We send inspection crews to quarries, bridges and power lines, and the drones we rent never suit the job. I'd like us to build our own electric quadcopter, twenty a year, for our own crews. It has to lift 1.5 kg of sensor. Our sensor carriers bolt on from below with four M4 screws on a 132 x 74 mm rectangle, and they bring their own skids. Ready to fly without a payload it should weigh no more than 4.5 kg. With the propellers off it has to drop into our transport cases, which are 600 mm square and 250 mm deep inside.

Our chargers and spare-pack stock are for 29.6 V lithium packs, so stay with that. We plan our days around 570 W in the hover and 0.4 hours to an empty pack with no payload. With the full payload I need 10 minutes while keeping a fifth of the charge back. Sites are gusty, so I want full thrust of at least three times the loaded weight. It works outdoors up to 35 °C and must put up with drips and drizzle, but nobody needs an IP rating. A crew member must be able to make it dead from outside without opening anything, and to change a motor with hand tools.

Aim for about 8,000 dollars a craft in parts and labour, with any tooling paid off over five years. Our own shop has lathes, mills, sheet metal, welding, printers, a router and an electronics bench. The firms we buy from do casting, forging, injection and rubber moulding, press work, extrusion, plating, painting and circuit boards.

## Design

Heights are above the ground, x points to the nose and y to the left.

**1. What the rotors must lift**

At the mass limit the loaded craft weighs 4.5 + 1.5 = 6 kg, or 59 N. Three times that is 177 N, so each rotor must pull 44 N. I size the airframe for 50 N a rotor. My target mass is 3.65 kg; adding up the pieces gives nearer 3.95 kg, so I use 3.95 kg for flight times.

**2. Fifteen-inch propellers, driven directly**

Ideal hover power falls as propeller diameter rises. A 13 inch propeller would need 15/13, or 15 per cent more. A 17 inch one at the same speed would need (17/15)^5 = 1.9 times the torque. I take 15 x 7 three-blade propellers on rotor axes 460 mm apart, which leaves 79 mm between discs.

- **Motor:** a 4215 outrunner at 400 rpm a volt gives 0.024 N m an ampere: 0.55 N m lasting at 23 A and 1.5 N m at 63 A.
- **Need:** torque follows thrust, so hovering at 6 kg takes 1.5 x 14.7/50 = 0.44 N m. No reducer is needed.
- **Bearings:** two 696 bearings carry the shaft. A screw and shim pass the lift into the lower one.

**3. One closed shell instead of tubes and plates**

Clamped tubes would need a separate weather cover and a separate heat sink. A closed shell does both jobs and hides the motor leads up to the motors. With 1 mm walls, the arm's 32 x 46.5 mm section at the cap has a second moment of about 38,000 mm⁴. A 25 mm tube of the same wall has 5,400.

Folding arms lose because fixed ones fit the case: 510 mm across with propellers off. The arms run at 50 degrees to the body. Their centrelines cross the side walls at x = 90, near the corners; at 45 degrees they would cross at x = 63.

A carbon laminate would need a cheaper mould, but neither we nor our suppliers laminate. The shell is therefore two pressings in 5052 aluminium, welded along a line at 67 mm. Pressing asks for 4 degrees of draft and 7 mm edges. I estimate the tools at 172,000 dollars, or 1,720 a craft over a hundred craft. That is why nothing else gets a press tool or a mould.

**4. Restoring stiffness around the battery opening**

The deck opening is 160 x 90 mm, with end notches out to 198 x 60. It removes most of the deck between the arms. A 1.5 mm aluminium bulkhead welded into the lower half ties the arm roots together below it.

Bending stress at the cap's mouth is only 50 N x 52 mm / 1,640 mm³ = 1.6 MPa. It is highest in the body's skin, where I estimate about 30 MPa in flight, still to be tested. That is a third of annealed 5052's yield, but the welds' fatigue life under the rotors' vibration has still to be worked out. I estimate the lowest airframe mode near 90 Hz, against rotors at 63 Hz in the empty hover and 74 Hz with payload.

**5. Motor seats that can be levelled after welding**

Welding moves the arm tips, so the seats are not part of the shell. Each arm gets a sintered PA12 cap, bonded over its last 20 mm with a 0.2 mm glue line, in a jig that holds the seat level. Eighty caps a year do not pay for a mould.

Metal sleeves pass through the 3 mm seat to a 2 mm aluminium backing plate, so the motor screws clamp metal only. They are reached from below through 8.5 mm holes.

**6. Heat goes down, the battery goes on top**

The speed controller lies on a thermal pad over a 6 mm aluminium spreader, pasted to the belly skin in the rotors' wash. At 17 W loss and an estimated 1.5 K/W it runs 25 K over the air. The spreader also holds the power board, the tray posts and the four M4 threads for rubber feet or a carrier.

Above it sits the flight controller on silicone dampers. With 35 g on 2 N/mm it swings at 38 Hz, below the rotors. Both trays are phenolic laminate, which insulates.

The pack lies uppermost, on a tray screwed to the posts and bulkhead. It measures 142 x 80 x 50 mm, and lies 6 mm ahead of the centre, so the opening leaves 3 mm at its nose end, 15 mm at its tail end and 5 mm a side.

**7. Supply, leads and the outside switch**

- **Pack:** 570 W x 0.4 h is 228 Wh. A 7.5 Ah pack would hold 222 Wh, 3 per cent too little. The eight-cell 7.8 Ah pack holds 231 Wh and gives 273 A, against 4 x 63 = 252 A at the motors' peak.
- **Arming key:** a bridged plug in the plus lead, outside on the tail, cuts the whole supply.
- **Motor leads:** three 16 AWG wires run inside each arm, with bullet connectors that draw out of the cap. All four motors face inward, as leads looped outside a cap could snag, stop that rotor and drop the craft.
- **Signals:** keyed plugs join the boards. Two antenna leads enter under the GNSS receiver.

**8. A hatch that fits only one way**

The hatch is 3 mm ASA, laser cut and bent hot, so it needs no mould. It squeezes a foam gasket from 3 to 2 mm. Its nose skirt reaches down to 57 mm and its tail skirt to 67 mm. The arming socket's top is at 63 mm, so a reversed hatch stands on it.

**Making**

- Pressed, trimmed and drilled: the two shell halves.
- Laser cut: bulkhead, backing plates, spreader, hatch, spacers, gasket and pads.
- Turned: nut plates and propeller washers.
- Sintered: caps and receiver stand.
- Routed: both trays. Sawn from angle: hatch ribs and pack stops.
- Etched and placed: the power board.
- Bought: motors, propellers, electronics, battery, connectors, feet, posts and screws.

**Assembly and service**

1. Weld the bulkhead into the lower half, weld on the upper half and paint the outside.
2. Bond in the nut plates and spacers; stick on the gasket.
3. Solder the power stage on the bench and lower it in through the opening.
4. Push the motor leads up the arms, bond on the caps, and plug in and screw on the motors.
5. Fit the avionics tray, radios and battery tray.
6. Plug in the hatch's leads, fit the pack and close the hatch.
7. Balance and fit the propellers, then the arming key last.

To change a pack, pull the key, undo four screws, lay the hatch forward on its leads, part the pack's plugs and open its straps. To change a motor, cut out the lead sealant, undo four screws from below and part the bullets.

**Check against the brief**

The model below lacks the skin doubler and the pack fuse listed with the weak spots; both must be settled before release.

- **Payload 1.5 kg:** to be tested, in thrust and in landings. The carrier's M4 pattern is met, with threads 6 mm deep.
- **Mass 4.5 kg:** met, at 3.65 kg by target and 3.95 kg by the higher estimate, which leaves 0.55 kg for the doubler and the fuse.
- **Case, 600 mm square and 250 mm deep:** met, at about 510 mm across and 189 mm high over the antenna leads.
- **29.6 V:** met, with eight cells of 3.7 V.
- **570 W and 0.4 hours:** the power is to be tested; at 570 W the pack's rating gives 231/570 = 0.405 hours, only 1 per cent over. That isn't proof: a pack has to be discharged at 570 W, and if it gives under 228 Wh a larger one must be chosen.
- **10 minutes loaded:** to be tested. Power rises to 570 x (5.45/3.95)^1.5 = 924 W, and 185 Wh lasts about 12 minutes.
- **Three times loaded weight:** 200/59 = 3.4 even at the mass limit; thrust to be tested.
- **35 °C:** to be tested; about 60 °C expected at the controller at 17 W. Its higher loss with the payload, and the sun's heat on the dark shell, have to be added.
- **Drips:** to be tested. Upward openings are sealed; the caps' access holes face down.
- **Dead from outside; motor change by hand:** met, by the key in the plus lead, and by four screws and three bullet connectors a motor.
- **Cost, 8,000 dollars:** not shown; parts and labour have yet to be priced, beside the 1,720 for press tools. Sintered caps, laser-cut parts, a bent hatch and bought motors serve it.

Weak spots that remain:

- Above about twice the empty hover thrust, the rotors pass through the airframe's modes. Gusts ask for that, so each propeller is balanced before it is fitted, and the flight controller filters the gyro signals at rotor speed. Shell strain and gyro noise are still to be measured up to full thrust; if either is too high, the bulkhead must be stiffened.
- A 15 g landing may reach 97 MPa in the skin at the spreader's corners, above the roughly 90 MPa yield of annealed 5052. That strength is missed, and the skin there needs a doubler. Its thickness has to be worked out, and its shape too, as the belly begins to rise into the arms at those corners; then it must be drop-tested.
- A craft held only by its feet must not be run at full thrust. Thrust tests are run on a stand that clamps the shell and is first proved at 400 N, twice the thrust expected.
- Nothing can disconnect the pack in flight. A short could set it alight. Protection against that is missed: the plus lead needs a fuse at the pack that bears bursts of 320 A, from the speed controller's four 80 A channels, but opens on a short. Its melting time, its breaking capacity against the pack's short-circuit current and its room among the leads have to be worked out.
- The main leads' current disturbs the compass. The flight controller corrects for it by the current it measures; the correction is set by running the motors up on the thrust stand, and is to be checked in flight.
- There is no electrical socket for the payload. The buyer has to be asked whether the carriers bring their own power; if they don't, a socket and its supply must be added.

design.py (build123d, millimetres) builds the pieces and their assembly, and ends with product, the parts list, where each made piece names the folder of its shop programs. Its other words: bodies: what moves as one, the first standing still; joins: how the copies of a body hold; joints: a tree, each at 0 in the pose drawn; cables: drawn only; order: each copy with the way it comes from, and how far; show: about six seconds of the product at work; in_place: wound, tied or threaded where it sits; yearly: how many are made in a year; spec: the ratings, loads, sizes and flows of such a product; drives: what moves each axis; tools: tool points with their payload; balances: it walks, flies, swims or balances. Part 1 of 2:

FILE: design.py
"""Monocoque quadcopter with four 4215 outrunners and 15 inch propellers. +x is the nose."""

import functools
import math

from build123d import *


# Layout
MOTOR_XY = 230  # rotor axes from the middle, along and across
ARM_ANGLE = 50  # between an arm and the body's length
BELLY, SEAM, SEAT, DECK = 10, 67, 94, 110  # heights of belly, mould line, motor seats and deck
CORNERS = [(1, -1), (-1, -1), (-1, 1), (1, 1)]  # rotors 1 to 4
BLADE_ANGLES = [-22, -46, 3, -16.5]
BELL_ANGLES = [-74, -42, -43, -85]

# With its bulkhead, its lowest mode is near 90 Hz; the rotors hover at 63 Hz, and at 74 with the payload.
BODY_X, BODY_Y = 115, 63  # half length and half width at the mould line
WALL, ROOT_GAP = 1, 0.2  # the sheet, and the gap that the weld fills at the mould line
DRAFT, EDGE_R = 4, 7
SIDE_BLEND, END_BLEND = 18, 6  # where an arm meets the side wall and the end wall
ARM_ROOT, ARM_ROOT_W = -230, 45  # places on an arm count outward from its rotor axis
CAP_MOUTH, ARM_TIP_W = -52, 32
ARM_END = -32  # the arm is cut off here, inside the cap
TIP_TOP, TIP_BOTTOM = 92, 45.5
ROOF_FALL, ROOF_R = (135, 238), 250  # radii between which the arms' tops fall, and their blends
BELLY_RISE, BELLY_R = (95, 258), 120  # likewise for their undersides
RECESS_Y, RECESS_R, RECESS_RIM_R = 50.5, 2, 2.5  # the hatch's bed
OPENING, OPENING_NOTCH, OPENING_R = (160, 90), (198, 60), 6  # with finger room at both ends
NUT_HOLE, M3_HOLE, M4_HOLE = 7.2, 3.4, 4.5
FOOT_GRID, FOOT_D, FOOT_SOLE, FOOT_STUD, FOOT_PLATE = (132, 74), 15, 12.6, 10, 1.5  # standard face: four M4 threads, for the feet or a payload carrier
BULKHEAD_T, BULKHEAD_END, BULKHEAD_EDGE_R = 1.5, -195, 10  # it ties the four arms' roots together
BULKHEAD_OPENING, BULKHEAD_NOTCH, BULKHEAD_FEED = (152, 89), (82, 36), (94, 0)  # ways for the power stage, its leads and the radios' leads
CLINCH_HOLE, WINDOW_R = 4.2, 1
FLOOR = BELLY + WALL

HATCH_T = 3  # thick enough to countersink
HATCH_W, HATCH_R = 98, 10
HATCH_SKIRT, TAIL_SKIRT = 57, SEAM  # heights of the skirts' lower edges: turned round, the long one stands on the arming socket
HATCH_GAP, SPACER_D, SPACER_BORE = 2, 12, 7.4
HATCH_RIB, HATCH_RIB_T, HATCH_RIB_L, HATCH_RIB_Y = 10, 1.5, 142, 43.5  # insulating angles keep it squeezed between the screws
HATCH_SCREWS, HATCH_HOLE, HATCH_SINK = (178, 80), 5, 9
GASKET, GASKET_T, GASKET_HOLE, GASKET_LIP = (204, 97), 3, 13, 1  # its lip overhangs the opening's edge
CLIP, CLIP_T, CLIP_AT = (10, 11, 5.5), 0.8, (15, -2)  # it holds the leads up under the hatch, and leaves them free ahead of it
NUT_BASE_D, NUT_BASE_T, NUT_BARREL_D, NUT_EDGE, NUT_THREAD = 14, 2, 7, 0.4, 4
NUT_BARREL_H = WALL + HATCH_GAP / 2
BED = DECK - HATCH_T - HATCH_GAP

CAP_WALL, CAP_SEAT_T, GLUE_LINE, CAP_LEAD_IN = 2, 3, 0.2, 0.5  # each arm's tip is abraded to fit its cap, primed, and bonded with toughened acrylic
CAP_NOSE, CAP_NOSE_H = 18, 8
# x, half widths at top, middle and bottom, edge radius
CAP_ROWS = [(ARM_END, 16.8, 17.8, 16.5, 7), (-15, 17.8, 18, 17.2, 3.5), (13, 17.8, 18, 17.6, 3.5), (16.5, 16.3, 16.5, 16.2, 3.5), (CAP_NOSE, 12.8, 13, 12.8, 3.5)]
CAP_ROOM_ROWS = [(ARM_END, 14.8, 15.8, 14.5, 5), (-15, 15.8, 16, 15.2, 1.2), (12.5, 15.8, 16, 15.6, 1.2), (15, 14.6, 14.8, 14.6, 1.2), (16, 12.3, 12.5, 12.3, 1.2)]
SHAFT_RELIEF, ACCESS_HOLE = 12, 8.5
LIMITER_D, LIMITER_BORE, LIMITER_HOLE = 8, 4.3, 8.3  # sleeves through the seat: the motor screws clamp metal only
LEAD_SLOT, LEAD_SLOT_X = (13.5, 13), -23.25
GROMMET_HOLE, GROMMET_BORE, GROMMET_D, GROMMET_LIP = 12, 8, 16, 2
PLATE, PLATE_T, PLATE_R = (30, 29), 2, 4

# Motor X4215-400KV; heights count from its seat
MOTOR_PCD, MOTOR_FOOT_D, MOTOR_FOOT_H = 30, 8, 6  # standard face: four M4 on a 30 mm circle
BELL_D, BELL_BOTTOM, BELL_RIM, BELL_TOP, BELL_HUB_D = 49.5, 7, 28.5, 32.5, 19
BELL_FORKS = 5
STATOR_D, STATOR_H, STATOR_Z, TEETH = 42, 15, 11, 12
TUBE_D, TUBE_TOP, YOKE_D = 18, 27, 23
TOOTH_W, SHOE_T, COIL_T, COIL_END = 3.4, 1.4, 1.4, 2.2
POLES, MAGNET_T, AIR_GAP = 14, 2, 0.3
SHAFT_D, BEARING_D, BEARING_W = 6, 15, 5  # 696 bearings
BEARING_Z = (1.5, TUBE_TOP - BEARING_W)
PROP_Z, SHAFT_TOP = 41, 64.5
LEAD_D, LEAD_PITCH, LEAD_X, LEAD_Z = 3, 3.2, 14.5, 4.5  # three 16 AWG leads and where they leave
LEAD_DIP = 37  # degrees by which they fall into the cap
SLEEVE_START, SLEEVE_L, SLEEVE_D = 2.5, 22, 4.3
BULLET_PIN, BULLET_D, BULLET_PITCH, BULLET_PLUG_L, BULLET_SOCKET_L = 3.5, 5.3, 5.4, 7, 16  # standard face: 3.5 mm bullet connectors
BULLET_RUN = 45  # where they part, from the motor

# Propeller 15 x 7, three blades
HUB_D, HUB_H = 22, 13
# radius; leading edge ahead of the blade's line and above the seat; trailing edge likewise; thickness
BLADE = [(3, 10, 7, -10, 5, 11), (11, 9, 9.5, -8.5, 2.8, 7), (20, 12, 11.5, -9.6, 0, 5), (34, 16.5, 12.7, -12, -2.3, 4.2), (58, 19.5, 13.3, -13, -2.5, 3.7), (92, 20, 12.5, -11, 3, 3.1),
         (126, 18, 11.8, -8, 6, 2.5), (156, 15, 11.3, -5.5, 7.6, 1.9), (177, 11.5, 11, -3.5, 8.6, 1.4), (190.3, 8.5, 10.8, -2.5, 9.2, 1)]
WASHER_D, WASHER_RIM, WASHER_H, WASHER_TOP_D, WASHER_BORE, WASHER_EDGE = 20, 1.5, 3.5, 12, 6.1, 0.3

# GNSS puck and antennas
PUCK_X, PUCK_D, PUCK_BASE_D, PUCK_H, PUCK_RIM = -26, 68, 44, 16, (3, 12)
LAMP, BUTTON_D = (10, 9), 32
PUCK_PCD, PUCK_HOLE = 28, 20
STAND_D, STAND_H = 36, 7
STAND_BORE, STAND_PLAY, STAND_GATE, STAND_GATE_ANGLE = 16, 0.6, (8, 5.5), -10
GATE_Z, COAX_PITCH = 4.2, 2.4  # the two antenna leads in the gate
ANTENNA, ANTENNA_X, ANTENNA_Z, TAPE_T, COAX_X, COAX_D = (30, 110, 5), 18, 73, 1, 9, 2

# Power stage: speed controller, capacitors and power board on one heat spreader, which lies on the belly's skin
STACK_GRID = 30.5  # standard face: 30.5 mm square pattern for M3
ESC_X, ESC, ESC_T, FET_H = 30, (58, 54), 2.4, 1
PHASE_PADS, PHASE_PAD_Y, PAD_H = (8, 14, 20), 24, 0.3
SPREADER, SPREADER_T, SPREADER_R, SPREADER_SCREWS = (146, 86), 6, 7, (44, 34)
SPREADER_BEAM, SPREADER_NOTCH = 24, (12, 38)  # a beam at each end carries two posts and two feet
SPREADER_SLAB, SPREADER_SPINE, SPREADER_BAR, SPREADER_BLEND = (56, 44), 22, (10, 60), 2
THERMAL_PAD, THERMAL_T, THERMAL_FITTED = (44, 24), 1.5, 1.2
CAN_D, CAN_L, CAN_AT, CAN_LEG_PITCH, CAN_LEG_D, CAN_PADS, CAN_BED = 16, 30, (-7.5, 12), 7.5, 1.2, (8, -4.5), (19, 6, 5)
CAN_LEG_RUN, CAN_LEG_CROSS = 4, (-6, 1.2)  # a long leg's straight ends; where the two cross, and how far each bows up or down there
SPREADER_TOP = FLOOR + SPREADER_T
ESC_Z = SPREADER_TOP + THERMAL_FITTED + FET_H
CAN_Z = ESC_Z + ESC_T / 2
PHASE_LANE, PHASE_LANE_END, PHASE_Z = 50, 80, ESC_Z + ESC_T + PAD_H + LEAD_D / 2  # the motors' leads run beside the posts

# Power board
BOARD_X, BOARD, BOARD_T, BOARD_R = -45, (56, 60), 1.6, 3
BOARD_HOLES, BOARD_HOLE, BOARD_POST, BOARD_POST_D = (46, 50), 3.2, 3, 6
WIRE_X, POLE_PITCH, WIRE_D, WIRE_HOLE = 22, 14, 6.5, 5.8  # 8 AWG leads and their pads
BOARD_SOCKET = (2, -29)
BOARD_Z = SPREADER_TOP + BOARD_POST

POSTS, LOWER_POST, UPPER_POST = (110, 76), 12, 15
TRAY, TRAY_WAIST, TRAY_NOTCH, TRAY_T, TRAY_R = (136, 86), (96, 60), (8, 56), 1.5, 3
TIES, TIE_W, TIE_T = (128, 78), 2.5, 1  # cable ties through the avionics tray's ears
SHELF, SHELF_T, SHELF_TABS, SHELF_SCREWS = (156, 86), 3, (190, 57), (178, 46)  # the battery tray, and its tabs, which are screwed to the bulkhead
SHELF_FORKS, SHELF_FORK_W, SHELF_WINDOW, SHELF_SINK = (-69, 80), 36, (50, 50), 6.8
TRAY_Z = SPREADER_TOP + LOWER_POST
SHELF_Z = TRAY_Z + TRAY_T + UPPER_POST
BULKHEAD_Z = SHELF_Z - BULKHEAD_T

# Avionics
PCB_T = 1.6
FC, FC_LID, FC_BASE, SOCKET_OFFSET = 42, (33, 22, 5.5), (40, 20, 5), 6
DAMPER_D, DAMPER_H, DAMPER_WALL, DAMPER_HOLE = 9, 7, 0.5, 4  # 35 g on 4 x 0.5 N/mm swing at 38 Hz, under the rotors' speed
RADIO, RECEIVER, HUB, RADIO_TAPE = (32, 26), (26, 20), (26, 24), (24, 18)
RADIO_AT, RECEIVER_AT, HUB_AT = (25, 85), (-25, 82), (-1, 82)  # y and z on the nose wall, where a hand reaches their plugs
USB_AT, USB, USB_SCREWS, USB_WINDOW = (28, 33), (10, 27, 8), 18, (4, 10)  # y and z on the tail wall; standard face: USB-C
BUZZER_AT, BUZZER_D, BUZZER_HOLE, BUZZER_FLANGE, BUZZER_H = (-38, 41), 14, 14.5, 17, 5  # it sits in the belly and sounds downward
SOCKET_H, SOCKET_L, PLUG_OUT, COAX_PLUG_OUT, COAX_Z, COAX_OFFSET = 4.25, 4, 2.5, 6, 2, -10  # standard faces: JST-GH and MMCX
LATCH_W, LATCH_X, LATCH_BARB = 1.6, -1.4, 0.35
PLUG_TIGHT = 0.04  # by which the sprung contacts of the MMCX and QS8 plugs grip
FC_Z = TRAY_Z + TRAY_T + DAMPER_H

# Battery: eight high-rate pouch cells in series
PACK_X, PACK, PACK_R = 6, (142, 80, 50), 4
PACK_EXIT, PACK_EXIT_AT = (8, 14, 15), (19, 16)  # where its leads leave its tail end
GRIP, GRIP_T = (24, 70), 2
STOP_L, STOP_PLAY = 52, 0.5  # four angles on the tray locate it
STRAP_X, STRAP_W, STRAP_T, STRAP_NOTCH = 40, 20, 1.2, 3
QS8, QS8_PIN, QS8_GRIP, QS8_TONGUE = (14, 30), 8, 26, 12  # standard face: QS8
QS8_FLANGE, QS8_SCREWS, QS8_CUP, QS8_PLAY = (16, 50, 5), 40, 8, 0.5
PAIR_Z, STOW_PAD = 96, (2, 20, 8)  # the pack's plug and socket lie across its tail end, at the top
ARMING_Z, KEY_GRIP, KEY_RING = 56, 12, (26, 18, 4)  # the arming key, outside on the tail wall
PACK_Z = SHELF_Z + SHELF_T + GRIP_T
PACK_TAIL = PACK_X - PACK[0] / 2

UP = (Align.CENTER, Align.CENTER, Align.MIN)
DOWN = (Align.CENTER, Align.CENTER, Align.MAX)
LEAN = math.tan(math.radians(DRAFT))
FLIP = Rot(180, 0, 0)


def grid(spacing, x=0):
    """The four corners of a rectangle about (x, 0)."""
    return [(x + sx * spacing[0] / 2, sy * spacing[1] / 2) for sx, sy in CORNERS]


def circle(diameter, count, start=0):
    return [tuple(Vector(diameter / 2, 0).rotate(Axis.Z, start + 360 * k / count))[:2] for k in range(count)]


MOTOR_HOLES = circle(MOTOR_PCD, 4, 45)
PUCK_HOLES = circle(PUCK_PCD, 3, 60)
SKIN_SCREWS = grid(SPREADER_SCREWS, ESC_X)
STAGE_SCREWS = grid((STACK_GRID, STACK_GRID), ESC_X) + grid(BOARD_HOLES, BOARD_X)
BELLY_HOLES = grid(POSTS) + SKIN_SCREWS
ARMING_HOLES, USB_HOLES = [[(0, side * pitch / 2) for side in (1, -1)] for pitch in (QS8_SCREWS, USB_SCREWS)]


def on_wall(end, y, z):
    """A place inside the nose wall (end 1) above the mould line, or the tail wall (-1) below it: x runs up the wall, z aft."""
    x = end * (BODY_X - (DECK - BED) - WALL - abs(z - SEAM) * LEAN)
    return Plane((x, y, z), x_dir=(-LEAN, 0, 1), z_dir=(-1, 0, -LEAN)).location


ARMING, USB_PORT = on_wall(-1, 0, ARMING_Z), on_wall(-1, *USB_AT)
TAIL_WINDOWS = [(ARMING, (QS8[0] + QS8_PLAY, QS8[1] + QS8_PLAY), ARMING_HOLES), (USB_PORT, USB_WINDOW, USB_HOLES)]


def arm_place(sx, sy):
    """An arm's motor seat: x runs outward along the arm, z up the rotor axis."""
    return Location((sx * MOTOR_XY, sy * MOTOR_XY, SEAT), (0, 0, sy * (ARM_ANGLE if sx > 0 else 180 - ARM_ANGLE)))


def arm_half_width(s):
    return (ARM_TIP_W + (ARM_ROOT_W - ARM_TIP_W) * (s - CAP_MOUTH) / (ARM_ROOT - CAP_MOUTH)) / 2


# ---------------------------------------------------------------- Shell and hatch


def shell_plan(inset):
    """The outline at the mould line, with the arms' ends still closed."""
    def flank(s, side):
        p = (arm_place(1, 1) * Pos(s, side * (arm_half_width(s) - inset))).position
        return Vector(p.X, p.Y)

    (a, b), (c, d) = [(flank(ARM_ROOT, side), flank(ARM_END + 2, side)) for side in (1, -1)]
    x, y = BODY_X - inset, BODY_Y - inset
    on_side, on_end = a + (b - a) * ((y - a.Y) / (b.Y - a.Y)), c + (d - c) * ((x - c.X) / (d.X - c.X))
    with BuildSketch() as plan:
        with BuildLine():
            FilletPolyline((0, y), on_side, b, radius=SIDE_BLEND + inset)
            TangentArc(b, d, tangent=b - a)
            FilletPolyline(d, on_end, (x, 0), radius=END_BLEND + inset)
            mirror(about=Plane.YZ)
            mirror(about=Plane.XZ)
        make_face()
    return plan.sketch


def side_profile(depth, foot, tucked):
    """The hatch's line, depth under the deck and end walls, down to foot; tucked in again below the mould line, or running straight on."""
    x, top = BODY_X - depth, DECK - depth
    end = (x + (SEAM - foot) * LEAN * (-1 if tucked else 1), foot)
    with BuildSketch(Plane.XZ) as profile:
        with BuildLine():
            FilletPolyline((0, top), (x - (top - SEAM) * LEAN, top), (x, SEAM), radius=HATCH_R - depth)
            Polyline((x, SEAM), end, (0, foot), (0, top))
        make_face()
        mirror(about=Plane.YZ)
    return profile.sketch


@functools.cache
def shell_body(inset=0):
    """The airframe as one solid, inset from its outer skin."""
    reach, foot = 2 * MOTOR_XY, SEAM - DECK
    with BuildPart() as recess:
        with Locations((0, 0, SEAM)):
            Box(2 * BODY_X + 20, 2 * (RECESS_Y + inset), 2 * DECK)
        extrude(side_profile(DECK - BED + inset, foot, True), amount=BODY_Y, both=True, mode=Mode.SUBTRACT)
        bed_edges = recess.edges().filter_by_position(Axis.X, -BODY_X, BODY_X).filter_by_position(Axis.Z, 0, DECK)
        fillet(bed_edges - bed_edges.filter_by(Axis.Y), RECESS_R + inset)
    with BuildPart() as body:
        extrude(shell_plan(inset).moved(Pos(0, 0, SEAM)), amount=SEAM, taper=DRAFT)
        mirror(about=Plane.XY.offset(SEAM))
        with BuildSketch(Plane.XZ):  # deck and belly, running out into the arms
            with BuildLine():
                deck, top, bottom, belly = DECK - inset, TIP_TOP - inset, TIP_BOTTOM + inset, BELLY + inset
                FilletPolyline((0, deck), (ROOF_FALL[0], deck), (ROOF_FALL[1], top), (reach, top), radius=ROOF_R)
                Line((reach, top), (reach, bottom))
                FilletPolyline((reach, bottom), (BELLY_RISE[1], bottom), (BELLY_RISE[0], belly), (0, belly), radius=BELLY_R)
                Line((0, belly), (0, deck))
            make_face()
        revolve(axis=Axis.Z, mode=Mode.INTERSECT)
        walls = body.faces().filter_by(lambda f: abs(f.normal_at().Z) < 0.5)
        rims = {e for f in body.faces() - walls for e in f.edges()}
        fillet([e for f in walls for e in f.edges() if e in rims], EDGE_R - inset)
        add(recess.part, mode=Mode.SUBTRACT)
        fillet(body.edges(Select.NEW), RECESS_RIM_R - inset)
    return body.part


def opening_outline(inset=0):
    with BuildSketch() as opening:
        Rectangle(*OPENING)
        Rectangle(*OPENING_NOTCH)
        fillet(opening.vertices(), OPENING_R)
        if inset:
            offset(amount=-inset)
    return opening.sketch


def shell_half(side):
    """The upper (1) or lower (-1) pressing, with its arms' ends cut open."""
    with BuildPart() as half:
        add(shell_body())
        add(shell_body(WALL), mode=Mode.SUBTRACT)
        with Locations(*[arm_place(*c) * Pos(ARM_END - GLUE_LINE + ARM_TIP_W / 2, 0, SEAM - SEAT) for c in CORNERS]):
            Box(ARM_TIP_W, 2 * ARM_TIP_W, DECK, mode=Mode.SUBTRACT)
        split(bisect_by=Plane.XY.offset(SEAM + side * ROOT_GAP / 2), keep=Keep.TOP if side > 0 else Keep.BOTTOM)
    return half.part


def make_shell():
    """The lower half. Its skin, in the rotors' wash, cools the speed controller."""
    with BuildPart() as shell:
        add(shell_half(-1))
        with BuildSketch(Plane.XY.offset(BELLY)):
            with Locations(BUZZER_AT):
                Circle(BUZZER_HOLE / 2)
            with Locations(BELLY_HOLES):
                Circle(M3_HOLE / 2)
            with Locations(grid(FOOT_GRID)):
                Circle(M4_HOLE / 2)
        extrude(amount=WALL + 1, both=True, mode=Mode.SUBTRACT)
        for place, window, holes in TAIL_WINDOWS:
            with BuildSketch(Plane(place)):
                RectangleRounded(*window, WINDOW_R)
                with Locations(holes):
                    Circle(M3_HOLE / 2)
            extrude(amount=WALL + 1, both=True, mode=Mode.SUBTRACT)
    return shell.part


def make_upper_shell():
    with BuildPart() as shell:
        add(shell_half(1))
        with BuildSketch(Plane.XY.offset(BED)):
            add(opening_outline())
            with Locations(grid(HATCH_SCREWS)):
                Circle(NUT_HOLE / 2)
        extrude(amount=WALL + 1, both=True, mode=Mode.SUBTRACT)
    return shell.part


def make_bulkhead():
    """It seats on the lower half's leaning walls. The motors' leads pass under its ends."""
    inset = WALL + (SEAM - BULKHEAD_Z) * LEAN
    with BuildSketch() as opening:
        RectangleRounded(*BULKHEAD_OPENING, BULKHEAD_EDGE_R)
        Rectangle(*BULKHEAD_NOTCH, align=(Align.MAX, Align.CENTER))
        fillet(opening.vertices().filter_by_position(Axis.Y, -BULKHEAD_NOTCH[1] / 2, BULKHEAD_NOTCH[1] / 2), 2)
    with BuildPart() as bulkhead:
        with BuildSketch() as plate:
            add(shell_plan(inset))
            with Locations(*[Pos(0, 0, -SEAT) * arm_place(*c) * Pos(BULKHEAD_END, 0) for c in CORNERS]):
                Rectangle(-BULKHEAD_END, 2 * ARM_ROOT_W, align=(Align.MIN, Align.CENTER), mode=Mode.SUBTRACT)
            with PolarLocations(BODY_X - (DECK - BED) - inset, 2):  # the hatch's bed runs down both end walls
                Rectangle(BODY_X, 2 * BODY_Y, align=(Align.MIN, Align.CENTER), mode=Mode.SUBTRACT)
            fillet([v for v in plate.vertices() if abs(v.X) > BULKHEAD_NOTCH[0]], 2)
            add(opening.sketch, mode=Mode.SUBTRACT)
            with Locations(BULKHEAD_FEED):
                Circle(GROMMET_HOLE / 2, mode=Mode.SUBTRACT)
            with Locations(grid(SHELF_SCREWS)):
                Circle(CLINCH_HOLE / 2, mode=Mode.SUBTRACT)
        extrude(amount=BULKHEAD_T)
    return bulkhead.part


def make_hatch():
    with BuildPart() as hatch:
        extrude(side_profile(0, HATCH_SKIRT, False), amount=HATCH_W / 2, both=True)
        extrude(side_profile(HATCH_T, HATCH_SKIRT, False), amount=HATCH_W / 2, both=True, mode=Mode.SUBTRACT)
        with Locations((-BODY_X, 0, TAIL_SKIRT)):
            Box(BODY_X, 2 * HATCH_W, DECK, align=DOWN, mode=Mode.SUBTRACT)
        with Locations((0, 0, DECK)):
            with Locations(grid(HATCH_SCREWS)):
                CounterSinkHole(HATCH_HOLE / 2, HATCH_SINK / 2, HATCH_T, counter_sink_angle=90)
            with Locations((PUCK_X, 0)):
                Hole(PUCK_HOLE / 2, HATCH_T)
                with Locations(PUCK_HOLES):
                    Hole(M3_HOLE / 2, HATCH_T)
    return hatch.part


def make_gasket():
    """Drawn at its free thickness."""
    with BuildPart() as gasket:
        with BuildSketch():
            RectangleRounded(*GASKET, 2)
            add(opening_outline(GASKET_LIP), mode=Mode.SUBTRACT)
            with Locations(grid(HATCH_SCREWS)):
                Circle(GASKET_HOLE / 2, mode=Mode.SUBTRACT)
        extrude(amount=GASKET_T)
    return gasket.part


def make_hatch_spacer():
    with BuildPart() as spacer:
        Cylinder(SPACER_D / 2, HATCH_GAP, align=UP)
        Hole(SPACER_BORE / 2)
    return spacer.part


def angle_bar(length):
    with BuildPart() as bar:
        with BuildSketch(Plane.YZ):
            Rectangle(HATCH_RIB, HATCH_RIB_T, align=Align.MIN)
            Rectangle(HATCH_RIB_T, HATCH_RIB, align=Align.MIN)
        extrude(amount=length / 2, both=True)
    return bar.part


def make_hatch_rib():
    return angle_bar(HATCH_RIB_L)


def make_lead_clip():
    """Stuck on at z = 0; the leads slip in over its finger from -y."""
    length, width, height = CLIP
    with BuildPart() as clip:
        Box(length, width, height, align=DOWN)
        with Locations((0, -CLIP_T, -height / 2)):
            Box(length, width, height - 2 * CLIP_T, mode=Mode.SUBTRACT)
        with Locations((0, (CLIP_T - width) / 2, -height)):
            Box(length, CLIP_T, height / 2, align=UP)
    return clip.part


def make_nut_plate():
    """Its base is bonded under the hatch's bed, and its barrel reaches up into the spacer."""
    with BuildPart() as nut:
        Cylinder(NUT_BASE_D / 2, NUT_BASE_T, align=DOWN)
        Cylinder(NUT_BARREL_D / 2, NUT_BARREL_H, align=UP)
        levels = nut.edges().filter_by(GeomType.CIRCLE).group_by(Axis.Z)
        chamfer(levels[0] + levels[-1], NUT_EDGE)
        Hole(NUT_THREAD / 2)  # tapped M4
    return nut.part


# ---------------------------------------------------------------- Motor caps


def arm_section(x, top, mid, bottom, halves, radius):
    """A section across an arm or cap, from its half widths at three heights."""
    with BuildSketch(Plane.YZ.offset(x)) as section:
        right = list(zip(halves, (top, mid, bottom)))[::-1]
        Polygon(*right, *[(-y, z) for y, z in right[::-1]], align=None)
        levels = section.vertices().group_by(Axis.Y)
        fillet(levels[0] + levels[-1], radius)
    return section.sketch


def tip_section(x, grow):
    """The arm's tip at x, grown all round."""
    top, mid, bottom, half = TIP_TOP - SEAT + grow, SEAM - SEAT, TIP_BOTTOM - SEAT - grow, arm_half_width(x) + grow
    return arm_section(x, top, mid, bottom, (half - (top - mid) * LEAN, half, half - (mid - bottom) * LEAN), EDGE_R + grow)


CAP_KNEE = TIP_BOTTOM - SEAT - CAP_WALL
CAP_SLOPE = math.atan2(-CAP_NOSE_H - CAP_KNEE, CAP_NOSE - ARM_END)


def cap_bottom(x):
    return CAP_KNEE + (x - ARM_END) * math.tan(CAP_SLOPE)


@functools.cache
def cap_body():
    """The socket stops on the arm's end. The screws are reached through the sloping underside."""
    def sections(rows, top, rise):
        return [arm_section(x, top, (top + cap_bottom(x) + rise) / 2, cap_bottom(x) + rise, halves, r) for x, *halves, r in rows]

    with BuildPart() as cap:
        loft([tip_section(CAP_MOUTH, CAP_WALL), *sections(CAP_ROWS, 0, 0)], ruled=True)
        loft([tip_section(CAP_MOUTH, GLUE_LINE + CAP_LEAD_IN), tip_section(CAP_MOUTH + 1, GLUE_LINE), tip_section(ARM_END, GLUE_LINE)], ruled=True, mode=Mode.SUBTRACT)
        loft(sections(CAP_ROOM_ROWS, -CAP_SEAT_T, CAP_WALL / math.cos(CAP_SLOPE)), ruled=True, mode=Mode.SUBTRACT)
        Hole(SHAFT_RELIEF / 2, CAP_SEAT_T + 1)
        with Locations(MOTOR_HOLES):
            Hole(LIMITER_HOLE / 2, CAP_SEAT_T + 1)
            with Locations((0, 0, -CAP_SEAT_T - PLATE_T)):
                Cylinder(ACCESS_HOLE / 2, SEAT, align=DOWN, mode=Mode.SUBTRACT)
    return cap.part


def lead_slot():
    with BuildSketch() as slot, Locations((LEAD_SLOT_X, 0)):
        RectangleRounded(*LEAD_SLOT, 2)
    return slot.sketch


def lead_exit(dip):
    """Where a motor's leads leave it; x runs along them."""
    return Pos(-LEAD_X, 0, LEAD_Z) * Rot(0, 0, 180) * Rot(0, dip, 0)


def make_motor_cap():
    with BuildPart() as cap:
        add(cap_body())
        extrude(lead_slot(), amount=-CAP_SEAT_T - 1, mode=Mode.SUBTRACT)
    return cap.part


def make_lead_seal():
    """Sealant closes the slot and holds the leads; it is cut out to change the motor"""
    with BuildPart() as seal:
        extrude(lead_slot(), amount=-CAP_SEAT_T)
        with BuildSketch(Plane(lead_exit(LEAD_DIP) * Plane.YZ.location)):
            SlotCenterToCenter(2 * LEAD_PITCH, SLEEVE_D)
        extrude(amount=SLEEVE_L, mode=Mode.SUBTRACT)
    return seal.part


def make_backing_plate():
    with BuildPart() as plate:
        with BuildSketch():
            RectangleRounded(*PLATE, PLATE_R)
            Circle(SHAFT_RELIEF / 2, mode=Mode.SUBTRACT)
            with Locations(MOTOR_HOLES):
                Circle(M4_HOLE / 2, mode=Mode.SUBTRACT)
        extrude(amount=PLATE_T)
    return plate.part


# ---------------------------------------------------------------- Motor (bought); its leads leave toward -x


def turned(*points):
    """The section of a solid of revolution about z, from its (radius, height) corners."""
    with BuildSketch(Plane.XZ) as section:
        Polygon(*points, align=None)
    return section.sketch


def make_motor_base():
    with BuildPart() as base:
        with BuildSketch():
            Circle(YOKE_D / 2)
            for angle in (45, -45):
                SlotCenterToCenter(MOTOR_PCD, MOTOR_FOOT_D, rotation=angle)
            with Locations(MOTOR_HOLES):
                Circle(2, mode=Mode.SUBTRACT)  # tapped M4
        extrude(amount=MOTOR_FOOT_H)
        Cylinder(TUBE_D / 2 + 1, STATOR_Z, align=UP)  # shoulder under the stator
        Cylinder(TUBE_D / 2, TUBE_TOP, align=UP)
        Hole(BEARING_D / 2 - 1.2, TUBE_TOP)
        Cylinder(BEARING_D / 2, BEARING_Z[0] + BEARING_W, align=UP, mode=Mode.SUBTRACT)
        with Locations((0, 0, BEARING_Z[1])):
            Cylinder(BEARING_D / 2, BEARING_W, align=UP, mode=Mode.SUBTRACT)
    return base.part


def make_motor_stator():
    with BuildPart() as stator:
        with BuildSketch(Plane.XY.offset(STATOR_Z)):
            Circle(STATOR_D / 2)
            Circle(STATOR_D / 2 - SHOE_T, mode=Mode.SUBTRACT)
            with PolarLocations(STATOR_D / 2, TEETH, 180 / TEETH):
                Rectangle(4 * SHOE_T, 2, mode=Mode.SUBTRACT)  # slot openings
            with PolarLocations((STATOR_D + YOKE_D) / 4 - SHOE_T / 2, TEETH):
                Rectangle((STATOR_D - YOKE_D) / 2, TOOTH_W)
            Circle(YOKE_D / 2)
            Circle(TUBE_D / 2, mode=Mode.SUBTRACT)
        extrude(amount=STATOR_H)
    return stator.part


def make_motor_windings():
    inner, outer, low = YOKE_D / 2 + 0.7, STATOR_D / 2 - SHOE_T - 0.6, STATOR_Z - COIL_END
    with BuildPart() as coil:
        with BuildSketch(Plane.YZ.offset(inner)), Locations((0, STATOR_Z + STATOR_H / 2)):
            RectangleRounded(TOOTH_W + 2 * COIL_T, STATOR_H + 2 * COIL_END, 2.4)
        with BuildSketch(Plane.YZ.offset(outer)), Locations((0, STATOR_Z + STATOR_H / 2)):
            RectangleRounded(TOOTH_W + 3.4 * COIL_T, STATOR_H + 2 * COIL_END, 3)
        loft()
        with Locations((outer, 0, STATOR_Z)):
            Box(outer, TOOTH_W, STATOR_H, align=UP, mode=Mode.SUBTRACT)
    with BuildPart() as windings:
        with BuildSketch(Plane.XY.offset(low - 1)):  # the links between the coils
            Circle(LEAD_X + 1)
            Circle(inner + 0.3, mode=Mode.SUBTRACT)
        extrude(amount=1.5)
        with Locations([Rot(0, 0, 360 * k / TEETH) for k in range(TEETH)]):
            add(coil.part)
        with Locations([(1 - LEAD_X, k * LEAD_PITCH, low - 0.5) for k in (-1, 0, 1)]):  # the phases' ends
            Box(2, 2, low - LEAD_Z + 0.5, align=DOWN)
    return windings.part


def make_bearing_outer():
    with BuildPart() as ring:
        Cylinder(BEARING_D / 2, BEARING_W, align=UP)
        chamfer(ring.edges().filter_by(GeomType.CIRCLE), 0.3)
        Hole(4.5, BEARING_W)
    return ring.part


def make_bearing_inner():
    with BuildPart() as ring:
        Cylinder(4.45, BEARING_W, align=UP)
        Hole(SHAFT_D / 2, BEARING_W)
    return ring.part


MAGNET_R = STATOR_D / 2 + AIR_GAP


def make_motor_magnets():
    with BuildPart() as magnets:
        with BuildSketch(Plane.XY.offset(STATOR_Z - 1)):
            Circle(MAGNET_R + MAGNET_T)
            Circle(MAGNET_R, mode=Mode.SUBTRACT)
        extrude(amount=STATOR_H + 1)
        with Locations((0, 0, STATOR_Z)), PolarLocations(MAGNET_R, POLES, 5):  # gaps between the magnets, which stand on a spacing ring
            Box(3 * MAGNET_T, 1.6, STATOR_H, align=UP, mode=Mode.SUBTRACT)
    return magnets.part


def make_motor_flux_ring():
    with BuildPart() as ring:
        with Locations((0, 0, BELL_BOTTOM)):
            Cylinder(BELL_D / 2, BELL_RIM - BELL_BOTTOM, align=UP)
        chamfer(ring.edges().sort_by(Axis.Z)[0], 0.4)
        Hole(MAGNET_R + MAGNET_T, BELL_RIM)
    return ring.part


def make_motor_bell():
    """Five forked spokes on a rim; the propeller's seat is serrated."""
    r, hub, under = BELL_D / 2, BELL_HUB_D / 2, BELL_RIM + 1.2
    with BuildSketch() as window:
        with BuildLine():
            Polyline(*[Vector(radius, 0).rotate(Axis.Z, a) for radius, a in ((r - 2.2, -21), (14.5, -28), (12, -14), (12, 14), (14.5, 28), (r - 2.2, 21))])
            RadiusArc(Vector(r - 2.2, 0).rotate(Axis.Z, 21), Vector(r - 2.2, 0).rotate(Axis.Z, -21), r - 2.2)
        make_face()
        fillet(window.vertices(), 1)
    with BuildSketch() as fork:
        Polygon((16, 0), (r + 2, -5.2), (r + 2, 5.2), align=None)
        fillet(fork.vertices().sort_by(Axis.X)[0], 0.7)
    with BuildPart() as bell:
        revolve(turned((SHAFT_D / 2, TUBE_TOP), (4.3, TUBE_TOP), (4.3, under), (r - 2, under), (r - 2, BELL_RIM), (r, BELL_RIM), (r, BELL_TOP - 1.8), (r - 0.8, BELL_TOP - 1),
                       (hub + 2, BELL_TOP), (hub, BELL_TOP + 2), (hub, PROP_Z), (SHAFT_D / 2, PROP_Z)), Axis.Z)
        with BuildSketch(Plane.XY.offset(under - 0.3)):
            for k in range(BELL_FORKS):
                add(fork.sketch, rotation=360 * k / BELL_FORKS)
                add(window.sketch, rotation=360 * (k + 0.5) / BELL_FORKS)
        extrude(amount=BELL_TOP - BELL_RIM + 2, mode=Mode.SUBTRACT)
        with Locations((0, 0, PROP_Z)), PolarLocations(hub - 2, 24, 7.5):
            Box(5, 0.6, 0.6, mode=Mode.SUBTRACT)
    return bell.part


def make_motor_shaft():
    with BuildPart() as shaft:
        with Locations((0, 0, BEARING_Z[0])):
            Cylinder(SHAFT_D / 2, SHAFT_TOP - BEARING_Z[0], align=UP)
            Cylinder(1.5, 8, align=UP, mode=Mode.SUBTRACT)
        chamfer(shaft.edges().sort_by(Axis.Z)[-1], 0.6)
    return shaft.part


def make_motor_retainer():
    """An M3 screw with its shim, which carries the lift into the lower bearing."""
    with BuildPart() as screw:
        with Locations((0, 0, BEARING_Z[0])):
            Cylinder(1.5, 6, align=UP)
            Cylinder(4.3, 0.5, align=DOWN)
            Cylinder(3.5, 2.2, align=DOWN)
        with BuildSketch(Plane.XY.offset(BEARING_Z[0] - 2.2)):
            RegularPolygon(1, 6, major_radius=False)
        extrude(amount=1.5, mode=Mode.SUBTRACT)
    return screw.part


def make_lead_sleeve():
    """Heat-shrink over a motor's three leads, along x."""
    with BuildPart() as sleeve:
        with BuildSketch(Plane.YZ.offset(SLEEVE_START)):
            SlotCenterToCenter(2 * LEAD_PITCH, SLEEVE_D)
            SlotCenterToCenter(2 * LEAD_PITCH, LEAD_D + 0.2, mode=Mode.SUBTRACT)
        extrude(amount=SLEEVE_L)
    return sleeve.part


def make_phase_plug():
    with BuildPart() as plug:
        Cylinder(BULLET_D / 2, BULLET_PLUG_L, align=DOWN)
        Cylinder(BULLET_PIN / 2, BULLET_PLUG_L, align=UP)
        chamfer(plug.edges().sort_by(Axis.Z)[-1], 0.6)
    return plug.part


def make_phase_socket():
    with BuildPart() as socket:
        Cylinder(BULLET_D / 2, BULLET_SOCKET_L, align=UP)
        Hole(BULLET_PIN / 2, BULLET_PLUG_L + 1)
    return socket.part


# ---------------------------------------------------------------- Propellers


def aerofoil(r, lead_y, lead_z, trail_y, trail_z, thick):
    """A blade's section with 4% camber."""
    nose, chord = Vector(r, lead_y, lead_z), Vector(0, trail_y - lead_y, trail_z - lead_z)
    up = Vector(0, chord.Z, -chord.Y).normalized()

    def point(k):
        t = (k / 8) ** 2
        return nose + chord * t + up * (0.16 * chord.length * t * (1 - t) + k / 8 * (1.3 * thick * (1 - t) + 0.25))

    points = [point(k) for k in range(8, -9, -1)]
    return Face(Wire([Edge.make_spline(points, parameters=list(range(len(points)))), Edge.make_line(points[-1], points[0])]))


@functools.cache
def make_propeller_ccw():
    with BuildPart() as blade:
        loft([aerofoil(*row) for row in BLADE])
    with BuildPart() as propeller:
        Cylinder(HUB_D / 2, HUB_H, align=UP, rotation=(0, 0, 60))
        with Locations([Rot(0, 0, a) for a in (0, 120, 240)]):
            add(blade.part)
        Hole(SHAFT_D / 2 + 0.03, HUB_H)
    return propeller.part


def make_propeller_cw():
    with BuildPart() as propeller:
        add(make_propeller_ccw())
        mirror(about=Plane.XZ, mode=Mode.REPLACE)
    return propeller.part


def make_propeller_washer():
    r, bore, e = WASHER_D / 2, WASHER_BORE / 2, WASHER_EDGE
    with BuildPart() as washer:
        revolve(turned((bore + e, 0), (r, 0), (r, WASHER_RIM), (WASHER_TOP_D / 2, WASHER_H), (bore + e, WASHER_H), (bore, WASHER_H - e), (bore, e)), Axis.Z)
    return washer.part


# ---------------------------------------------------------------- GNSS puck and antennas


GATE = Plane.YZ.rotated((0, 0, STAND_GATE_ANGLE))


def gate_section(radius):
    with BuildSketch(GATE.offset(radius)) as gate:
        Rectangle(*STAND_GATE, align=(Align.CENTER, Align.MIN))
        fillet(gate.vertices().group_by(Axis.Y)[-1], 2)
    return gate.sketch


def make_puck_stand():
    """Its spigot centres it and lines the hatch's hole. The antenna leads come in by the gate in its side."""
    with BuildPart() as stand:
        Cylinder(STAND_D / 2, STAND_H, align=UP)
        Cylinder((PUCK_HOLE - STAND_PLAY) / 2, HATCH_T, align=DOWN)
        Hole(STAND_BORE / 2, STAND_H)
        levels = stand.edges().filter_by(GeomType.CIRCLE).group_by(Axis.Z)
        chamfer(levels[0] + levels[-1], 0.5)
        with Locations(PUCK_HOLES):
            Hole(M3_HOLE / 2, STAND_H)
        extrude(gate_section(0), amount=STAND_D, mode=Mode.SUBTRACT)
    return stand.part


def make_gate_seal():
    """Sealant closes the gate and holds the antenna leads"""
    with BuildPart() as seal:
        extrude(gate_section(STAND_BORE / 2 + 1), amount=STAND_GATE[0])
        with BuildSketch(GATE), Locations((0, GATE_Z)), GridLocations(COAX_PITCH, 0, 2, 1):
            Circle(COAX_D / 2)
        extrude(amount=STAND_D, mode=Mode.SUBTRACT)
    return seal.part


def puck_body():
    r, (low, high) = PUCK_D / 2, PUCK_RIM
    with BuildPart() as body:
        with BuildSketch(Plane.XZ):
            with BuildLine():
                Polyline((0, PUCK_H), (0, 0), (PUCK_BASE_D / 2, 0), (r - 0.6, low), (r, low + 0.6), (r, high))
                TangentArc((0, PUCK_H), (r, high), tangent=(1, 0))
            make_face()
        revolve(axis=Axis.Z)
    return body.part


def lamp_block():
    with BuildPart() as block:
        with Locations((PUCK_D / 2 - LAMP[0], 0, PUCK_RIM[0] + 1)):
            Box(2 * LAMP[0], LAMP[1], PUCK_H, align=(Align.MIN, Align.CENTER, Align.MIN))
    return block.part


def make_puck():
    with BuildPart() as puck:
        add(puck_body())
        with Locations(Rot(0, 0, 90), Rot(0, 0, -90)):
            add(lamp_block(), mode=Mode.SUBTRACT)
        with BuildSketch(Plane.XY.offset(PUCK_H)):  # seam round the safety button
            Circle(BUTTON_D / 2 + 0.3)
            Circle(BUTTON_D / 2 - 0.3, mode=Mode.SUBTRACT)
        extrude(amount=-2, mode=Mode.SUBTRACT)
        with Locations(PUCK_HOLES):
            Cylinder(1.5, 8, align=UP, mode=Mode.SUBTRACT)
    return puck.part


def make_puck_lamp():
    with BuildPart() as lamp:
        add(puck_body(), rotation=(0, 0, 180))
        add(lamp_block(), mode=Mode.INTERSECT)
    return lamp.part


def make_antenna():
    """z points away from the wall, y up."""
    with BuildPart() as antenna:
        with BuildSketch(Plane.XY.offset(TAPE_T)):
            RectangleRounded(*ANTENNA[:2], 3)
        extrude(amount=ANTENNA[2])
        fillet(antenna.edges().group_by(Axis.Z)[-1], 1)
    return antenna.part


def make_antenna_pad():
    with BuildPart() as pad:
        with BuildSketch():
            RectangleRounded(*ANTENNA[:2], 3)
        extrude(amount=TAPE_T)
    return pad.part


# ---------------------------------------------------------------- Power stage


def spreader_outline():
    length, width = SPREADER
    with BuildSketch() as outline:
        RectangleRounded(length, width, SPREADER_R)
        Rectangle(length - 2 * SPREADER_BEAM, width, mode=Mode.SUBTRACT)
        Rectangle(length, SPREADER_SPINE)
        with Locations((ESC_X, 0)):
            Rectangle(*SPREADER_SLAB)
        with Locations((BOARD_X + BOARD_HOLES[0] / 2, 0)):
            Rectangle(*SPREADER_BAR)
        with GridLocations(length - SPREADER_NOTCH[0], 0, 2, 1):
            Rectangle(*SPREADER_NOTCH, mode=Mode.SUBTRACT)
        on_corners = [v for arc in outline.edges().filter_by(GeomType.CIRCLE) for v in arc.vertices()]
        fillet(outline.vertices() - on_corners, SPREADER_BLEND)
    return outline.sketch


def make_heat_spreader():
    """It lies on heat-conducting paste, and also takes the posts' and the feet's loads."""
    with BuildPart() as spreader:
        with BuildSketch():
            add(spreader_outline())
            with Locations(SKIN_SCREWS + STAGE_SCREWS):
                Circle(1.5, mode=Mode.SUBTRACT)  # tapped M3
            with Locations(grid(FOOT_GRID)):
                Circle(2, mode=Mode.SUBTRACT)  # tapped M4
            with Locations(grid(POSTS)):
                Circle(M3_HOLE / 2, mode=Mode.SUBTRACT)
        extrude(amount=SPREADER_T)
    return spreader.part


def make_capacitor():
    """It lies along y, with its legs' end at the origin."""
    with BuildPart() as can:
        with BuildSketch(Plane.XZ):
            Circle(CAN_D / 2)
        extrude(amount=-CAN_L)
        fillet(can.edges().filter_by(GeomType.CIRCLE), 0.8)
    return can.part


def make_capacitor_bed():
    """Sealant between the heat spreader's flanks bears the can."""
    with BuildPart() as bed:
        with Locations((0, 0, SPREADER_TOP - CAN_Z)):
            Box(*CAN_BED, align=DOWN)
        Cylinder(CAN_D / 2, CAN_L, rotation=(90, 0, 0), mode=Mode.SUBTRACT)
    return bed.part


def make_thermal_pad():
    """Drawn at its free thickness."""
    with BuildPart() as pad:
        with BuildSketch():
            RectangleRounded(*THERMAL_PAD, 1)
        extrude(amount=THERMAL_T)
    return pad.part


def make_speed_controller():
    with BuildPart() as esc:
        with BuildSketch():
            RectangleRounded(*ESC, 2)
        extrude(amount=ESC_T)
        with GridLocations(7, 6.2, 6, 4):  # six transistors a motor
            Box(6, 5, FET_H, align=DOWN)
        with Locations(grid((STACK_GRID, STACK_GRID))):  # soldered spacers set the pad's squeeze
            Cylinder(2.6, FET_H + THERMAL_FITTED, align=DOWN)
            Hole(1.6, ESC_T + 1)
        with Locations((0, 0, ESC_T)):
            with Locations([(sx * x, sy * PHASE_PAD_Y) for sx, sy in CORNERS for x in PHASE_PADS]):
                Box(5, 5, PAD_H, align=UP)
            with Locations([(4 - ESC[0] / 2, side * POLE_PITCH / 2) for side in (1, -1)]):
                Box(7, 8, PAD_H, align=UP)
            with GridLocations(14, 14, 2, 2):  # processors with gate drivers
                Box(7, 7, 1, align=UP)
            with GridLocations(3.4, 34, 6, 2):  # ceramic capacitors
                Box(2.5, 3.2, 2, align=UP)
    return esc.part


def make_power_board():
    with BuildPart() as board:
        with BuildSketch():
            RectangleRounded(*BOARD, BOARD_R)
            with Locations(grid(BOARD_HOLES)):
                Circle(BOARD_HOLE / 2, mode=Mode.SUBTRACT)
            with Locations(grid((2 * WIRE_X, POLE_PITCH))):
                Circle(WIRE_HOLE / 2, mode=Mode.SUBTRACT)
        extrude(amount=BOARD_T)
    return board.part

# ---------------------------------------------------------------- Trays and avionics


def make_avionics_tray():
    """Cables pass up and down beside its waist and through its notches."""
    with BuildPart() as tray:
        with BuildSketch() as plate:
            Rectangle(*TRAY)
            with Locations([(0, side * (TRAY_WAIST[1] + TRAY[1]) / 2) for side in (1, -1)]):
                Rectangle(TRAY_WAIST[0], TRAY[1], mode=Mode.SUBTRACT)
            with GridLocations(TRAY[0] - TRAY_NOTCH[0], 0, 2, 1):
                Rectangle(*TRAY_NOTCH, mode=Mode.SUBTRACT)
            Rectangle(20, 20, mode=Mode.SUBTRACT)
            with GridLocations(72, 0, 2, 1):
                Rectangle(20, 36, mode=Mode.SUBTRACT)
            fillet(plate.vertices(), TRAY_R)
            with Locations(grid(POSTS) + grid(TIES)):
                Circle(M3_HOLE / 2, mode=Mode.SUBTRACT)
            with Locations(grid((STACK_GRID, STACK_GRID))):
                Circle(DAMPER_HOLE / 2, mode=Mode.SUBTRACT)
        extrude(amount=TRAY_T)
    return tray.part


def make_battery_tray():
    """It stands on the posts and closes the bulkhead's opening. Its forks lift off the leads."""
    with BuildPart() as tray:
        with BuildSketch() as plate:
            Rectangle(*SHELF)
            Rectangle(*SHELF_TABS)
            Rectangle(*SHELF_WINDOW, mode=Mode.SUBTRACT)
            for x, align in zip(SHELF_FORKS, (Align.MAX, Align.MIN)):
                with Locations((x, 0)):
                    Rectangle(SHELF[0], SHELF_FORK_W, align=(align, Align.CENTER), mode=Mode.SUBTRACT)
            fillet(plate.vertices(), TRAY_R)
            with Locations(grid((2 * STRAP_X, SHELF[1]))):  # notches keep the straps in place
                RectangleRounded(STRAP_W + 6, 2 * STRAP_NOTCH, 2.5, mode=Mode.SUBTRACT)
            with Locations(grid(SHELF_SCREWS)):
                Circle(M3_HOLE / 2, mode=Mode.SUBTRACT)
        extrude(amount=SHELF_T)
        with Locations((0, 0, SHELF_T)), Locations(grid(POSTS)):  # no screw head stands up toward the cells
            CounterSinkHole(M3_HOLE / 2, SHELF_SINK / 2, counter_sink_angle=90)
    return tray.part


def make_pack_stop():
    """Its foot is bonded to the tray, under the pack."""
    return angle_bar(STOP_L)


def make_grip_pad():
    with BuildPart() as pad:
        with BuildSketch():
            RectangleRounded(*GRIP, 2)
        extrude(amount=GRIP_T)
    return pad.part


def make_radio_tape():
    with BuildPart() as tape:
        with BuildSketch():
            RectangleRounded(*RADIO_TAPE, 1)
        extrude(amount=TAPE_T)
    return tape.part


def make_damper():
    """A hollow ball that buttons into the tray below and the flight controller above."""
    neck, top, r, w = DAMPER_HOLE / 2, DAMPER_H + PCB_T, DAMPER_D / 2, DAMPER_WALL
    with BuildPart() as damper:
        with BuildSketch(Plane.XZ):
            with BuildLine():
                Polyline((1, w), (1, -TRAY_T - 1.2), (neck - 0.3, -TRAY_T - 1.2), (neck + 0.7, -TRAY_T), (neck, -TRAY_T), (neck, 0), (3, 0))
                ThreePointArc((3, 0), (r, DAMPER_H / 2), (3, DAMPER_H))
                Polyline((3, DAMPER_H), (neck, DAMPER_H), (neck, top), (neck + 0.7, top), (neck - 0.3, top + 1.2), (1, top + 1.2), (1, DAMPER_H - w), (2.8, DAMPER_H - w))
                ThreePointArc((2.8, DAMPER_H - w), (r - w, DAMPER_H / 2), (2.8, w))
                Line((2.8, w), (1, w))
            make_face()
        revolve(axis=Axis.Z)
    return damper.part


def make_flight_controller():
    """The aluminium case is its damping mass; the board's corners and sockets stand out of it."""
    with BuildPart() as unit:
        with BuildSketch():
            RectangleRounded(FC, FC, 4)
            with Locations(grid((STACK_GRID, STACK_GRID))):
                Circle(DAMPER_HOLE / 2, mode=Mode.SUBTRACT)
        extrude(amount=PCB_T)
        for (length, width, height), z, way in ((FC_LID, PCB_T, 1), (FC_BASE, 0, -1)):
            with BuildSketch(Plane.XY.offset(z)), PolarLocations(0, 2, angular_range=180):
                RectangleRounded(length, width, 2)
            extrude(amount=way * height)
    return unit.part


def make_usb_socket():
    """Its flange lies against the wall's inside, at z = 0."""
    with BuildPart() as socket:
        with BuildSketch():
            RectangleRounded(*USB[:2], 3)
            with Locations(USB_HOLES):
                Circle(1.5, mode=Mode.SUBTRACT)
        extrude(amount=-USB[2])
        with BuildSketch():
            SlotOverall(9, 3.2, rotation=90)
        extrude(amount=WALL)
        with BuildSketch(Plane.XY.offset(WALL)):
            SlotOverall(8.3, 2.5, rotation=90)
            Rectangle(0.7, 6.7, mode=Mode.SUBTRACT)
        extrude(amount=-6.2, mode=Mode.SUBTRACT)
    return socket.part


def make_can_hub():
    with BuildPart() as board:
        with BuildSketch():
            RectangleRounded(*HUB, 1.5)
        extrude(amount=PCB_T)
    return board.part


def radio_board(size, coax_x):
    """A board with its screening can, and an MMCX socket on its +y edge."""
    with BuildPart() as board:
        with BuildSketch():
            RectangleRounded(*size, 1.5)
        extrude(amount=PCB_T)
        with Locations((0, -2, PCB_T)):
            Box(size[0] - 12, size[1] - 8, 3, align=UP)
        with Locations((coax_x, size[1] / 2, PCB_T)):
            Box(4, 4.5, 2 * COAX_Z, align=(Align.CENTER, Align.MAX, Align.MIN))
        with Locations((coax_x, size[1] / 2, PCB_T + COAX_Z)):
            Cylinder(1.2, 6, rotation=(90, 0, 0), mode=Mode.SUBTRACT)
    return board.part


def make_telemetry_radio():
    return radio_board(RADIO, COAX_OFFSET)


def make_receiver():
    return radio_board(RECEIVER, 0)


def make_buzzer():
    with BuildPart() as buzzer:
        Cylinder(BUZZER_FLANGE / 2, BUZZER_H, align=UP)
        Cylinder(BUZZER_D / 2, WALL, align=DOWN)
        levels = buzzer.edges().filter_by(GeomType.CIRCLE).group_by(Axis.Z)
        chamfer(levels[0] + levels[-1], 0.5)
        Cylinder(1.2, WALL, align=DOWN, mode=Mode.SUBTRACT)
    return buzzer.part


def plug_tongue(pins):
    """The keyed section of a JST-GH pair, across x."""
    with BuildSketch(Plane.YZ) as tongue:
        with Locations((0, SOCKET_H / 2)):
            Rectangle(1.25 * pins + 1.25, 2.6)
            with Locations((0, 1.4)):
                Rectangle(LATCH_W, 0.6)
    return tongue.sketch


def gh_socket(pins):
    """Its mouth lies at x = 0 and faces +x."""
    with BuildPart() as socket:
        Box(SOCKET_L, 1.25 * pins + 3.25, SOCKET_H, align=(Align.MAX, Align.CENTER, Align.MIN))
        extrude(plug_tongue(pins), amount=1 - SOCKET_L, mode=Mode.SUBTRACT)
        with Locations((LATCH_X, 0, SOCKET_H)):  # window for the plug's latch
            Box(1.4, LATCH_W, 1, align=(Align.MAX, Align.CENTER, Align.MAX), mode=Mode.SUBTRACT)
    return socket.part


def gh_plug(pins):
    with BuildPart() as plug:
        extrude(plug_tongue(pins), amount=1 - SOCKET_L)
        top = plug.part.bounding_box().max.Z
        with BuildSketch(Plane.XZ):
            Polygon((LATCH_X - 1.2, top), (LATCH_X, top), (LATCH_X, top + LATCH_BARB), align=None)
        extrude(amount=LATCH_W / 2 - 0.1, both=True)
        with Locations((0, 0, 0.5)):
            Box(PLUG_OUT, 1.25 * pins + 1.25, SOCKET_H - 0.5, align=(Align.MIN, Align.CENTER, Align.MIN))
    return plug.part


def make_signal_socket():
    return gh_socket(6)


def make_signal_plug():
    return gh_plug(6)


def make_buzzer_socket():
    return gh_socket(2)


def make_buzzer_plug():
    return gh_plug(2)


def make_antenna_plug():
    pin = 1.2 + PLUG_TIGHT / 2
    with BuildPart() as plug:
        revolve(turned((0, -3), (pin - 0.3, -3), (pin, -2.7), (pin, 0), (1.8, 0), (1.8, 3), (1.4, 3), (1.4, COAX_PLUG_OUT), (0, COAX_PLUG_OUT)), Axis.Z)
    return plug.part


# ---------------------------------------------------------------- Battery


def make_battery():
    """Pouch cells between guard plates, in shrink wrap; the leads leave its tail end toward +y."""
    length, width, height = PACK
    with BuildPart() as pack:
        with BuildSketch(Plane.YZ), Locations((0, height / 2)):
            RectangleRounded(width, height, PACK_R)
        extrude(amount=length / 2, both=True)
        with Locations((-length / 2, *PACK_EXIT_AT)):
            Box(*PACK_EXIT, align=(Align.MAX, Align.CENTER, Align.CENTER))
        with Locations((-length / 2, -width / 4, height / 2)):  # balance socket
            Box(10, 23, 4.5, mode=Mode.SUBTRACT)
    return pack.part


def make_battery_strap():
    """Goes round the pack and under its tray. Its open ends hang over the rim, and the pack passes between them with 2.8 a side."""
    width, height = PACK[1], PACK[2] + GRIP_T + SHELF_T
    with BuildPart() as strap:
        with BuildSketch(Plane.YZ):
            with BuildSketch(mode=Mode.PRIVATE) as inside:
                Rectangle(width, height, align=(Align.CENTER, Align.MIN))  # the tray's notches are as far apart as the pack is wide
                fillet(inside.vertices().group_by(Axis.Y)[-1], PACK_R)
            offset(inside.sketch, amount=STRAP_T, mode=Mode.ADD)
            add(inside.sketch, mode=Mode.SUBTRACT)
        extrude(amount=STRAP_W / 2, both=True)
        with Locations((0, width / 4, height + STRAP_T)):  # the buckle lies on top, under the hatch
            Box(STRAP_W + 4, 10, 2, align=UP)
    return strap.part


def qs8_outline(inset):
    """Two cut corners key the pair."""
    with BuildSketch() as outline:
        Rectangle(QS8[0] - 2 * inset, QS8[1] - 2 * inset)
        fillet(outline.vertices().group_by(Axis.Y)[-1], 1.5 - inset)
        chamfer(outline.vertices().group_by(Axis.Y)[0], 3 - inset / 2)
    return outline.sketch


QS8_POLES = [(0, side * POLE_PITCH / 2) for side in (1, -1)]


def qs8_socket(length):
    """Its mouth lies at z = 0 and faces up."""
    with BuildPart() as socket:
        extrude(qs8_outline(0), amount=-length)
        extrude(qs8_outline(1), amount=-QS8_TONGUE, mode=Mode.SUBTRACT)
        with Locations((0, 0, -1)), Locations(QS8_POLES):
            Cylinder(QS8_PIN / 2, QS8_TONGUE, align=DOWN)
    return socket.part


def qs8_plug(length):
    with BuildPart() as plug:
        extrude(qs8_outline(0), amount=length)
        extrude(qs8_outline(1), amount=-QS8_TONGUE)
        with Locations(QS8_POLES):
            Cylinder((QS8_PIN - PLUG_TIGHT) / 2, QS8_TONGUE, align=DOWN, mode=Mode.SUBTRACT)
    return plug.part


def make_battery_socket():
    return qs8_socket(QS8_GRIP)


def make_battery_plug():
    return qs8_plug(QS8_GRIP)


def make_stow_pad():
    with BuildPart() as pad:
        Box(*STOW_PAD, align=(Align.MAX, Align.CENTER, Align.CENTER))
    return pad.part


def make_arming_socket():
    """Its flange lies against the wall's inside, at z = 0."""
    with BuildPart() as socket:
        with BuildSketch():
            RectangleRounded(*QS8_FLANGE[:2], 3)
            with Locations(ARMING_HOLES):
                Circle(1.5, mode=Mode.SUBTRACT)
        extrude(amount=-QS8_FLANGE[2])
        with Locations((0, 0, QS8_TONGUE + WALL)):
            add(qs8_socket(QS8_TONGUE + WALL))
        with Locations((0, 0, -QS8_FLANGE[2])), Locations(QS8_POLES):
            Cylinder(QS8_PIN / 2, QS8_CUP, align=DOWN)
    return socket.part


def make_arming_key():
    """A plug whose poles are bridged, with a finger ring."""
    outer, inner, thick = KEY_RING
    with BuildPart() as key:
        add(qs8_plug(KEY_GRIP))
        with BuildSketch(Plane.YZ), Locations((0, KEY_GRIP + inner / 2 + 1)):
            Circle(outer / 2)
            Circle(inner / 2, mode=Mode.SUBTRACT)
        extrude(amount=thick / 2, both=True)
    return key.part


# ---------------------------------------------------------------- Standard parts


def rubber_grommet(panel):
    with BuildPart() as grommet:
        with Locations((0, 0, GROMMET_LIP / 2), (0, 0, -panel - GROMMET_LIP / 2)):
            Cylinder(GROMMET_D / 2, GROMMET_LIP)
        fillet(grommet.edges(), 0.4 * GROMMET_LIP)
        Cylinder(GROMMET_HOLE / 2, panel, align=DOWN)
        Hole(GROMMET_BORE / 2, panel + GROMMET_LIP)
        fillet(grommet.edges().filter_by(GeomType.CIRCLE).filter_by(lambda e: abs(e.radius - GROMMET_BORE / 2) < 0.01), 0.2 * GROMMET_LIP)
    return grommet.part


def make_bulkhead_grommet():
    return rubber_grommet(BULKHEAD_T)


def plain_spacer(d, bore, length):
    with BuildPart() as spacer:
        Cylinder(d / 2, length, align=UP)
        chamfer(spacer.edges().filter_by(GeomType.CIRCLE), 0.2)
        Hole(bore / 2, length)
    return spacer.part


def make_seat_sleeve():
    return plain_spacer(LIMITER_D, LIMITER_BORE, CAP_SEAT_T)


def make_board_post():
    return plain_spacer(BOARD_POST_D, BOARD_HOLE, BOARD_POST)


def make_clinch_nut():
    """M3, self-clinching."""
    with BuildPart() as nut:
        Cylinder(3.15, 1.5, align=UP)
        Cylinder(CLINCH_HOLE / 2, 0.9, align=DOWN)
        Hole(1.5, 1.5)
    return nut.part


def button_screw(d, length):
    """ISO 7380."""
    head, high, key = 1.9 * d, 0.55 * d, {3: 2, 4: 2.5}[d]
    with BuildPart() as screw:
        with BuildSketch(Plane.XZ):
            with BuildLine():
                Polyline((0.39 * d, high), (0, high), (0, -length), (0.38 * d, -length), (d / 2, 0.12 * d - length), (d / 2, 0), (head / 2, 0), (head / 2, 0.15 * high))
                RadiusArc((head / 2, 0.15 * high), (0.39 * d, high), -1.1 * d)
            make_face()
        revolve(axis=Axis.Z)
        with BuildSketch(Plane.XY.offset(high)):
            RegularPolygon(key / 2, 6, major_radius=False)
        extrude(amount=-0.6 * high, mode=Mode.SUBTRACT)
    return screw.part
